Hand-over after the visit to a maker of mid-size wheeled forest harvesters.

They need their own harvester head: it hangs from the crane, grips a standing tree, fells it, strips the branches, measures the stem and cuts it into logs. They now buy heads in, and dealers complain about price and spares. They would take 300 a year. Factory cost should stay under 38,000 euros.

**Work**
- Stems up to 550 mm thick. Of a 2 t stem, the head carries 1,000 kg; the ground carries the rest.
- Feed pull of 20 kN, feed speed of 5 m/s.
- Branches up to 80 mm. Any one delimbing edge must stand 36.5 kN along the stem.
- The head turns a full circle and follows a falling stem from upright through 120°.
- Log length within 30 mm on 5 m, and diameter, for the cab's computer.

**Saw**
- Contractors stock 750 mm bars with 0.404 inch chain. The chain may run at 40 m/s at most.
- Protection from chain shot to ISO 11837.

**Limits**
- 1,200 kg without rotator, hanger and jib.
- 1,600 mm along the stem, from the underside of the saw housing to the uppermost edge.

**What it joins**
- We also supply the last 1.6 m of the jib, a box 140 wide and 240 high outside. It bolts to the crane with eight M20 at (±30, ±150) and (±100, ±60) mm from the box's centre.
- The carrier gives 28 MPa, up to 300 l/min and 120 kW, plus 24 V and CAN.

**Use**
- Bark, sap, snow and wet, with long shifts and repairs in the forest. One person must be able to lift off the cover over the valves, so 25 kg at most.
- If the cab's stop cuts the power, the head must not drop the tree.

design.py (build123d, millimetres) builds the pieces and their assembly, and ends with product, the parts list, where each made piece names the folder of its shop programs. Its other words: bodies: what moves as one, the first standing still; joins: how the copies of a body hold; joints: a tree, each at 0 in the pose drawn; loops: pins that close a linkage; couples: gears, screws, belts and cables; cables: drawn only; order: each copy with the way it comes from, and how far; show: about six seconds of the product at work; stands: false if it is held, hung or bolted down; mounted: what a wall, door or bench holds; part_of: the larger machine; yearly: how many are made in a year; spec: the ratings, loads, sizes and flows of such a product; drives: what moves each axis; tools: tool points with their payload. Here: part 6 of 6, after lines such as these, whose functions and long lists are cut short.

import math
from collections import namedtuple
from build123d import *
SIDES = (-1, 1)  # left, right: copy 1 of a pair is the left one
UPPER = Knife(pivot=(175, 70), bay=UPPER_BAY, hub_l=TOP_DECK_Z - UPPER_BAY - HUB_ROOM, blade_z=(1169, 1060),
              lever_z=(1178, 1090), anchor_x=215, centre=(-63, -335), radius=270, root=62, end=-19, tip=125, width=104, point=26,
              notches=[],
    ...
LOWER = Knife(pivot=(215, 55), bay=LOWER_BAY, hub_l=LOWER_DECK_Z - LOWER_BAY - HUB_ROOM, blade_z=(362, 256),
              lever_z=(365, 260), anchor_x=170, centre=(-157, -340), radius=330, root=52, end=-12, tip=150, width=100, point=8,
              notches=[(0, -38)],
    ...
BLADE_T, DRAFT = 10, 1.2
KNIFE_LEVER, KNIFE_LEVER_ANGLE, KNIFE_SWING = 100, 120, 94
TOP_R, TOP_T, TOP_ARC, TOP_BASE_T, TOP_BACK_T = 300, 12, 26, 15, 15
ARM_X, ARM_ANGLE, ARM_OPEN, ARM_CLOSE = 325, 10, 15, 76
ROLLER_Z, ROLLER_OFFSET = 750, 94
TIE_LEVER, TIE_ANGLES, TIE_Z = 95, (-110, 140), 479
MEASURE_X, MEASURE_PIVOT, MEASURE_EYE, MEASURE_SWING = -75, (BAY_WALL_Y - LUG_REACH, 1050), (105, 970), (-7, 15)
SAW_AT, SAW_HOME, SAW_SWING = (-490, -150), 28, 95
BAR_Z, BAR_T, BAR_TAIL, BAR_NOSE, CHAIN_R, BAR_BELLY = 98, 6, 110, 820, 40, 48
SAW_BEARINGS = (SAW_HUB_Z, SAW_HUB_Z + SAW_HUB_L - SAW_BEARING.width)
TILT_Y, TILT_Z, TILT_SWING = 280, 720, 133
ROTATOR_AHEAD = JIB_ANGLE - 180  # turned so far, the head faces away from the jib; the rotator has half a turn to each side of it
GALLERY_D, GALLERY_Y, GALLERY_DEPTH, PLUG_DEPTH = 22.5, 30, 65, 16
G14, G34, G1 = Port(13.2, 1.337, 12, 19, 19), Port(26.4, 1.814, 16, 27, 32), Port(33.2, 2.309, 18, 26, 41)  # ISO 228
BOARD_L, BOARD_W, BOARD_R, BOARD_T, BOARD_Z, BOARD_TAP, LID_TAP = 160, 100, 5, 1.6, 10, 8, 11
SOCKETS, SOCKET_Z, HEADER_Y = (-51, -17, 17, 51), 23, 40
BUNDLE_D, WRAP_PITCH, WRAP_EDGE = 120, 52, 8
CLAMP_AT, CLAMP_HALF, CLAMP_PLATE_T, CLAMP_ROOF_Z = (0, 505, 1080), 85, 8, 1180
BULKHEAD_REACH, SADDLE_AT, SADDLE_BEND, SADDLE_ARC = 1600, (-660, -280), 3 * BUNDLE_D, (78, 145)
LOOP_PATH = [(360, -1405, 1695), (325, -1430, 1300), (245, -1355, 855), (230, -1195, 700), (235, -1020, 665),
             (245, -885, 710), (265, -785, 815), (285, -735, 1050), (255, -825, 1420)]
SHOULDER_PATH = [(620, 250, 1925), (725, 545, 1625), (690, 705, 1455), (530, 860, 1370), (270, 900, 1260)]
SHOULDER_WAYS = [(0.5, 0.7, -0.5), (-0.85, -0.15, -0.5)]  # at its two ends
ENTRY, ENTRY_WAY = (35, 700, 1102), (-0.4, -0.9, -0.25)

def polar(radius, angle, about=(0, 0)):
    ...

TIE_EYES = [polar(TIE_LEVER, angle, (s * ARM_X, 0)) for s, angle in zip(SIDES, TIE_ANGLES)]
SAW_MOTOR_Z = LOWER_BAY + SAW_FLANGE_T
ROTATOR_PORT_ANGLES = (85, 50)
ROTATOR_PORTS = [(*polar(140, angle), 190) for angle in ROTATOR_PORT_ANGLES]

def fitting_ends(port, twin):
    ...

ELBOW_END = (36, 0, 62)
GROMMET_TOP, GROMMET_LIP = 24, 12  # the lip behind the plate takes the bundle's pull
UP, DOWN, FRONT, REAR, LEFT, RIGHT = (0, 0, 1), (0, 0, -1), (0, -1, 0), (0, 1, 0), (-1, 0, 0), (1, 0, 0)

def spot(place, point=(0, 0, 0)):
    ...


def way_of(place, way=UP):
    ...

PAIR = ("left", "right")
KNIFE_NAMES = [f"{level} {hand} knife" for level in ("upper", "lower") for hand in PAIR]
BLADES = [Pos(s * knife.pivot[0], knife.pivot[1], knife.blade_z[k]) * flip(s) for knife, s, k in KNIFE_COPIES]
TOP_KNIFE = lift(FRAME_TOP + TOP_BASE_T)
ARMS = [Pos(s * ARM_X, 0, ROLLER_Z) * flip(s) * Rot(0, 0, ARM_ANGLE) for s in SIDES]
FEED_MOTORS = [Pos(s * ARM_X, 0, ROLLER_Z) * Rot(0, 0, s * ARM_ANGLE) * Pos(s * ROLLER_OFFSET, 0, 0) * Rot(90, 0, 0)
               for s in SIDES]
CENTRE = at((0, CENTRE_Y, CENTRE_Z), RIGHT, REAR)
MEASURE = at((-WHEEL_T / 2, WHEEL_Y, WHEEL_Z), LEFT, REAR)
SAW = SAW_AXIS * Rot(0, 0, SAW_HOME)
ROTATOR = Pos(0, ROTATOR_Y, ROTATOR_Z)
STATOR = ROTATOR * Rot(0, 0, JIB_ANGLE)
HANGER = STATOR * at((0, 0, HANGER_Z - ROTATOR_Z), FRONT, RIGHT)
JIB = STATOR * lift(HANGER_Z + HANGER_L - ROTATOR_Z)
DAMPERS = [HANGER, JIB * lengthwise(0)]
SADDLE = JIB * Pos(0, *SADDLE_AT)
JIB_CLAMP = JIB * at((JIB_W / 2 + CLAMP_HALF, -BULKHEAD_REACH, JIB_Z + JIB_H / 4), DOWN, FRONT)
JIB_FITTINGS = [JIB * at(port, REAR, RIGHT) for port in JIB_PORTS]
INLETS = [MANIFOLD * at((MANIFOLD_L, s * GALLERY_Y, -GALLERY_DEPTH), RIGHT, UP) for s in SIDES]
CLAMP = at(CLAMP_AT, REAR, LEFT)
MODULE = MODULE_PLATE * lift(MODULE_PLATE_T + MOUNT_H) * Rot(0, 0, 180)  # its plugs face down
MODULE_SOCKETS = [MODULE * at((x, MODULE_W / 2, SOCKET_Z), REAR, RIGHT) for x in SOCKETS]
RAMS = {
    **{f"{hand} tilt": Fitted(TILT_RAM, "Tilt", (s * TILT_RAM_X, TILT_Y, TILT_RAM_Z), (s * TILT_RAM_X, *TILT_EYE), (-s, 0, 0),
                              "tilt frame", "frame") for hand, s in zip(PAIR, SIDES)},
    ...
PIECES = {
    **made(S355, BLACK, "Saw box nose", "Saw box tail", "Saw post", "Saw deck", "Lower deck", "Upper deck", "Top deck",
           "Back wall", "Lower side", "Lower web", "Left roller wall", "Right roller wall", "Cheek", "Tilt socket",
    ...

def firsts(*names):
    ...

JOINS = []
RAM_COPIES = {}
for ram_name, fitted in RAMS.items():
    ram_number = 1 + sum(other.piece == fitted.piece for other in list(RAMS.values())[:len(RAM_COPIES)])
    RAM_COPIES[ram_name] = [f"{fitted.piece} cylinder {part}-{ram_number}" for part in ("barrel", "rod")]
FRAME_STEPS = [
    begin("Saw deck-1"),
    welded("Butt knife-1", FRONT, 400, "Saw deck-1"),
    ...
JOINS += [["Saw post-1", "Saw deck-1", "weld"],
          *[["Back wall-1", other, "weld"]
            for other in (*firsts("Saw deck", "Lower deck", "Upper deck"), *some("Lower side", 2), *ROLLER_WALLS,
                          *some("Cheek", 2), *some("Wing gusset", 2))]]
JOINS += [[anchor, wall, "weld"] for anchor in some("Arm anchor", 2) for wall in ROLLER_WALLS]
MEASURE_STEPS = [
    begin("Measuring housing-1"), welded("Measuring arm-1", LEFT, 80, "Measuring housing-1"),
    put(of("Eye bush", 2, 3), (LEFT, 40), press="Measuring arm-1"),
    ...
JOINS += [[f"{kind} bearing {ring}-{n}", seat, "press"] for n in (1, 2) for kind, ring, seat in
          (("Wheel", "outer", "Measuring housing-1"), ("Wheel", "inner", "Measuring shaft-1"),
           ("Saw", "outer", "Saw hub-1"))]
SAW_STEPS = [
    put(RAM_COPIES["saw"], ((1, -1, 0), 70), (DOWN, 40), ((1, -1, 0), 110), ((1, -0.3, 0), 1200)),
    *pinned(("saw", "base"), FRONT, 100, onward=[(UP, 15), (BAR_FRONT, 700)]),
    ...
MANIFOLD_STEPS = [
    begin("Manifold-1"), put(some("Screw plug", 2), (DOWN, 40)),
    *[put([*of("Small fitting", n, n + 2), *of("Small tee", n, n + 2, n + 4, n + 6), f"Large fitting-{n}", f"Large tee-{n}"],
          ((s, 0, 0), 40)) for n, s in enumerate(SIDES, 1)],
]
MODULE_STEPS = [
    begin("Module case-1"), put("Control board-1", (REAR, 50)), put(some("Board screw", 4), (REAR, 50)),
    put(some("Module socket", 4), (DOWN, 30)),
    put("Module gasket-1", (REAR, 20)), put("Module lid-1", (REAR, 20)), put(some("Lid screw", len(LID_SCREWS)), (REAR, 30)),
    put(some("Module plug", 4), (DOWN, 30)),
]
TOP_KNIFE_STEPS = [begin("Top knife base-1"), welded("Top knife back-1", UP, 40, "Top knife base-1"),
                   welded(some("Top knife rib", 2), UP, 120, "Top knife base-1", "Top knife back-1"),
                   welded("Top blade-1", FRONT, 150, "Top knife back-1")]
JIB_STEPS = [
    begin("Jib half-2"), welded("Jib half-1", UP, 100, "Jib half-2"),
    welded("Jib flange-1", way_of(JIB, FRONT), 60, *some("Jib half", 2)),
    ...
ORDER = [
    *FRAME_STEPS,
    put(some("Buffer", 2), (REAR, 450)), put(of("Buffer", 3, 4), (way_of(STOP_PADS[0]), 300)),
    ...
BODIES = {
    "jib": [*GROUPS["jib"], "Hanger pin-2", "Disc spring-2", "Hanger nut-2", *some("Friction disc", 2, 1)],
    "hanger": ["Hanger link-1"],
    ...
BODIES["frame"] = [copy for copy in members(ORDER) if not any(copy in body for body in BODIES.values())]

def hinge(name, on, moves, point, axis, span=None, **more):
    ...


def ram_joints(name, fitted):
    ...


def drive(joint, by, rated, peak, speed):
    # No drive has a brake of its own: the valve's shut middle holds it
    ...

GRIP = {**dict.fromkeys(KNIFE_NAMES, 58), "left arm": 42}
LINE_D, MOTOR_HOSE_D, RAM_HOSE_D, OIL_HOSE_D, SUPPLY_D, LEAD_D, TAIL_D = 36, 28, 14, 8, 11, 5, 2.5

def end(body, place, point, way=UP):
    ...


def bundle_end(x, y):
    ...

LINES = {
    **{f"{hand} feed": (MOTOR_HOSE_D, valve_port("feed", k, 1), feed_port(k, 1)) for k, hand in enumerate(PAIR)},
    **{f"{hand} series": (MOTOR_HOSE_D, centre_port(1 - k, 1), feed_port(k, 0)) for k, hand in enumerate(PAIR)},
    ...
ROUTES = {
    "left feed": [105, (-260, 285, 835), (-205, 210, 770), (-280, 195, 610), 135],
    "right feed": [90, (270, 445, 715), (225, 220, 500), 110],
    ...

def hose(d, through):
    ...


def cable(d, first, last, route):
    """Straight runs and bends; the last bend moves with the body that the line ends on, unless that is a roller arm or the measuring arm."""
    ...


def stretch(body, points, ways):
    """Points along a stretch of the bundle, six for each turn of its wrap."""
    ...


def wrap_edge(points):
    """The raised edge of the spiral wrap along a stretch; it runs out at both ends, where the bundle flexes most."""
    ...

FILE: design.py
# The bundle is 6 m long. It slides over the saddle, so the hanging loop pays out what rotator and tilt draw; tilted, it lies along
# the hood and passes under the arch. It is held at its two grommets only; the points between them shape it
# Its hoses lie loose in the wrap; the thickest is 36 mm, and no bend of the hanging bundle is tighter than five times that.
OVER_SADDLE = [end("jib", SADDLE, (0, *polar(SADDLE_BEND, angle)), (0, *polar(1, angle - 90))) for angle in range(180, 79, -20)]
BUNDLE = [stretch("jib", [spot(JIB_CLAMP, (0, 0, GROMMET_TOP)), *LOOP_PATH, *[point.at for point in OVER_SADDLE]],
                  [DOWN, OVER_SADDLE[-1].way]),
          stretch("tilt frame", SHOULDER_PATH, SHOULDER_WAYS),
          stretch("frame", [ENTRY, spot(CLAMP, (0, 0, GROMMET_TOP))], [ENTRY_WAY, FRONT])]
FIXED = [
    hose(BUNDLE_D, [point for points in BUNDLE for point in points[::6]]),
    hose(WRAP_EDGE, [point for points in BUNDLE for point in wrap_edge(points)]),
    *[hose(LINE_D, [bundle_end(s * GALLERY_Y, spot(place, ELBOW_END)[2] - CLAMP_AT[2]), end("frame", place, ELBOW_END, LEFT)])
      for place, s in zip(INLETS, SIDES)],
    *[hose(RAM_HOSE_D, [end("jib", place, fitting_ends(G14, False)[0]), end("hanger", JIB, (*polar(190, angle), 0), DOWN),
                        end("rotator", STATOR, (*polar(215, angle), 290), DOWN),
                        end("rotator", STATOR, port, -Vector(port[:2]).normalized())])
      for place, port, angle in zip(JIB_FITTINGS, ROTATOR_PORTS, ROTATOR_PORT_ANGLES)],
    *[cable(TAIL_D, end("frame", place, (0, 0, -11), DOWN), end("frame", MODULE, (x, HEADER_Y, BOARD_Z + BOARD_T)), [8, 8])
      for place, x in zip(MODULE_SOCKETS, SOCKETS)],
]
CABLES = [*FIXED, *[cable(*LINES[name], route) for name, route in ROUTES.items()]]

product = {
    "name": "Forestry harvester head",
    "yearly": 300,
    "part_of": "forest harvester",
    "stands": False,
    "mounted": ["Jib flange-1"],
    "pieces": PIECES,
    "bodies": BODIES,
    "joins": JOINS,
    "joints": [
        # The dampers only slow the two swings, and the head's weight sets it plumb
        hinge("cross swing", "jib", "hanger", spot(JIB), way_of(DAMPERS[1]), (-45, 45), holds_by=["Friction disc-3", "Hanger link-1"]),
        hinge("swing", "hanger", "rotator", spot(HANGER), way_of(HANGER), (-45, 45), holds_by=firsts("Friction disc", "Hanger link")),
        hinge("rotator", "rotator", "tilt frame", spot(ROTATOR), UP, (ROTATOR_AHEAD - 180, ROTATOR_AHEAD + 180)),  # a full circle
        hinge("tilt", "tilt frame", "frame", (0, TILT_Y, TILT_Z), RIGHT, (0, TILT_SWING)),
        *[hinge(name, "frame", name, spot(place), (0, 0, -s), (0, KNIFE_SWING))
          for name, place, s in zip(KNIFE_NAMES, BLADES, SIDES * 2)],
        hinge("left arm", "frame", "left arm", spot(ARMS[0]), UP, (-ARM_OPEN, ARM_CLOSE)),
        hinge("right arm", "frame", "right arm", spot(ARMS[1]), DOWN),  # on a stem the tie link keeps it within 0.2 degrees of the left
        hinge("tie link", "left arm", "tie link", (*TIE_EYES[0], TIE_Z), UP),
        *[hinge(f"{hand} roller", f"{hand} arm", f"{hand} roller", spot(place, (0, 0, 220)), way_of(place, (0, 0, s)))
          for hand, place, s in zip(PAIR, FEED_MOTORS, SIDES)],
        hinge("centre roller", "frame", "centre roller", spot(CENTRE), RIGHT),
        hinge("measuring arm", "frame", "measuring arm", (MEASURE_X, *MEASURE_PIVOT), RIGHT, MEASURE_SWING),
        hinge("measuring wheel", "measuring arm", "measuring wheel", spot(MEASURE, (0, 0, 50)), RIGHT),
        hinge("saw swing", "frame", "saw bar", (*SAW_AT, SAW_BEARINGS[0]), DOWN, (0, SAW_SWING)),
        hinge("saw chain", "frame", "sprocket", (*SAW_AT, SAW_MOTOR_Z), DOWN),
        hinge("nose sprocket", "saw bar", "nose sprocket", spot(SAW, (BAR_NOSE, 0, BAR_Z + BAR_T / 2)), DOWN),
        *[joint for name, fitted in RAMS.items() for joint in ram_joints(name, fitted)],
    ],
    "loops": [*[{"between": [f"{name} rod", fitted.moves], "at": list(fitted.eye), "axis": list(fitted.axis)}
                for name, fitted in RAMS.items()],
              {"between": ["tie link", "right arm"], "at": [*TIE_EYES[1], TIE_Z], "axis": list(UP)}],
    "couples": [{"follows": "nose sprocket", "drive": "saw chain", "between": firsts("Nose sprocket", "Sprocket"),
                 "belt": "Saw chain-1"}],
    "drives": [
        drive("rotator", firsts("Rotator stator", "Rotator rotor"), 2700, 3000, 150),
        # Cylinders at their valves' settings: rated at the shortest lever (the tilt: upright), peak at the longest
        drive("tilt", RAM_COPIES["left tilt"], 8400, 18000, 90),  # both cylinders, named by the left one
        *[drive(name, RAM_COPIES[name], 2200, 3500, 90) for name in KNIFE_NAMES],
        drive("left arm", RAM_COPIES["left arm"], 3400, 5100, 90),  # the right arm's cylinder gives as much again
        *[drive(f"{hand} roller", [f"Feed motor case-{n}", f"Feed motor shaft-{n}"], 980, 1960, 2045)
          for n, hand in enumerate(PAIR, 1)],
        drive("centre roller", firsts("Centre motor case", "Centre motor shaft"), 1450, 2280, 2760),  # both motors, named by the left one
        drive("measuring arm", RAM_COPIES["measuring"], 150, 190, 120),
        drive("saw swing", RAM_COPIES["saw"], 270, 570, 95),
        drive("saw chain", firsts("Saw motor case", "Saw motor shaft"), 76, 85, 50500),
    ],
    "tools": [{"on": "Bed strip-1", "at": [0, -200, ROLLER_Z], "payload_kg": 1000}],
    # Oil rail: 28 MPa, 240 to 300 l/min from the carrier's pump, by the crane's pipes and the bundle to the manifold's two galleries; five case drains return in the bundle.
    #   Feed: station "feed" to two parallel branches, each a side motor in series with the opposite centre motor (lines "feed", "series", "centre").
    #   Saw motor and each cylinder: their station's valve, by their lines A and B. Rotator: the crane's own valve, by two hoses from the jib's end plate.
    #   Shock valves under "feed" and "saw motor" open at 30 MPa and fill the motors as they run down.
    #   The flow regulator under "saw motor" passes 160 l/min at any load: 8420 rpm, and 37.5 m/s of chain.
    #   Throttles set each drive's speed: a stroke of saw, knives or arms takes 1 s. Those of saw, arms and measuring arm meter the oil out.
    #   Knives and tilt are throttled both ways on their piston side, so their rod side drains freely as they close or lift.
    #   The tilt takes 1.5 s up, 2.3 s down.
    #   Reducing valves, in MPa: saw swing 6 and measuring 3 in port P; tilt 12 in port B, so it lifts with the full 28.
    #   Proportional pressure valves follow the stem's diameter: from 6 MPa while thin stems are fed, to 18 on the knives and 15 on the arms.
    #   The valves of knives, arms and measuring arm stay open in work: these follow the stem, and their oil escapes through the valve that sets their pressure.
    #   The float valve opens both tilt ports to the return while the tree falls and is fed; its port relief opens at 30 MPa, with or without power.
    # Chain oil: tank, pump, line "chain oil", saw housing, swivel in the hub, holder, pad, and the bar's oil hole into its groove.
    # 24 V rail: from the cab, fused there at 20 A, 14 A at most; line "supply" brings it with the CAN pair to plug 2, on six pins.
    #   U1 (72 V at most, behind the fuse F1) makes 5 V, 0.5 A for controller and bus. The TVS array D23 clamps the CAN pair at its header.
    #   Sixteen directional coils, three pressure coils, float coil and oil pump, 1.25 A at most each: the low-side switches Q1 to Q21, with free-wheel diodes to the 24 V common.
    #   Each switch limits its current and shuts off on a short. Plugs 1 and 4, a line "trunk" to each coil box, lines "coil", "pressure", "float" and "pump".
    #   Length encoder, two diameter sensors and saw home sensor: 24 V behind their own resettable fuse F2, which the controller watches; five divided inputs.
    #   Plug 3, line "sensors trunk" to the sensor box, lines "length", "diameter" and "saw home".
    # The cab's stop button and door switch cut the 24 V rail and unload the pump; all spools then spring to their shut middle and hold every axis but for their leakage; the grip still lacks its seat valves.
    "cables": CABLES,
    "order": ORDER,
    "show": [
        {"move": {"rotator": -55}, "seconds": 0.7},
        {"move": {**GRIP, "measuring arm": 8}, "seconds": 0.9},
        {"move": {"saw swing": 75, "saw chain": 3600}, "seconds": 0.8},
        {"move": {"saw swing": 0, "tilt": 90, "rotator": -35}, "seconds": 1.4},
        {"move": {"left roller": 720, "right roller": 720, "centre roller": 972, "measuring wheel": 1400}, "seconds": 1.4,
         "steady": True},
        {"move": {"saw swing": 75, "saw chain": 7200}, "seconds": 0.7},
        {"move": {**dict.fromkeys(GRIP, 0), "saw swing": 0, "measuring arm": 0, "tilt": 0, "rotator": 0}, "seconds": 1.3},
    ],
    "spec": {
        "grams": 1050000 + 55000 + 14000 + 80000,
        "volts": 24,
        "loads": [{"on": "Top blade-1", "newtons": 36500, "way": list(DOWN), "at": list(spot(TOP_KNIFE, (0, TOP_T / 2, 100)))},  # an 80 mm branch
                  {"on": "Upper blade-2", "newtons": 36500, "way": list(DOWN),
                   "at": list(spot(BLADES[1], polar(UPPER.radius + BLADE_T / 2, 30, UPPER.centre)))},
                  {"on": "Lower blade-2", "newtons": 36500, "way": list(DOWN),
                   "at": list(spot(BLADES[3], polar(LOWER.radius + BLADE_T / 2, 0, LOWER.centre)))}],
    },
}
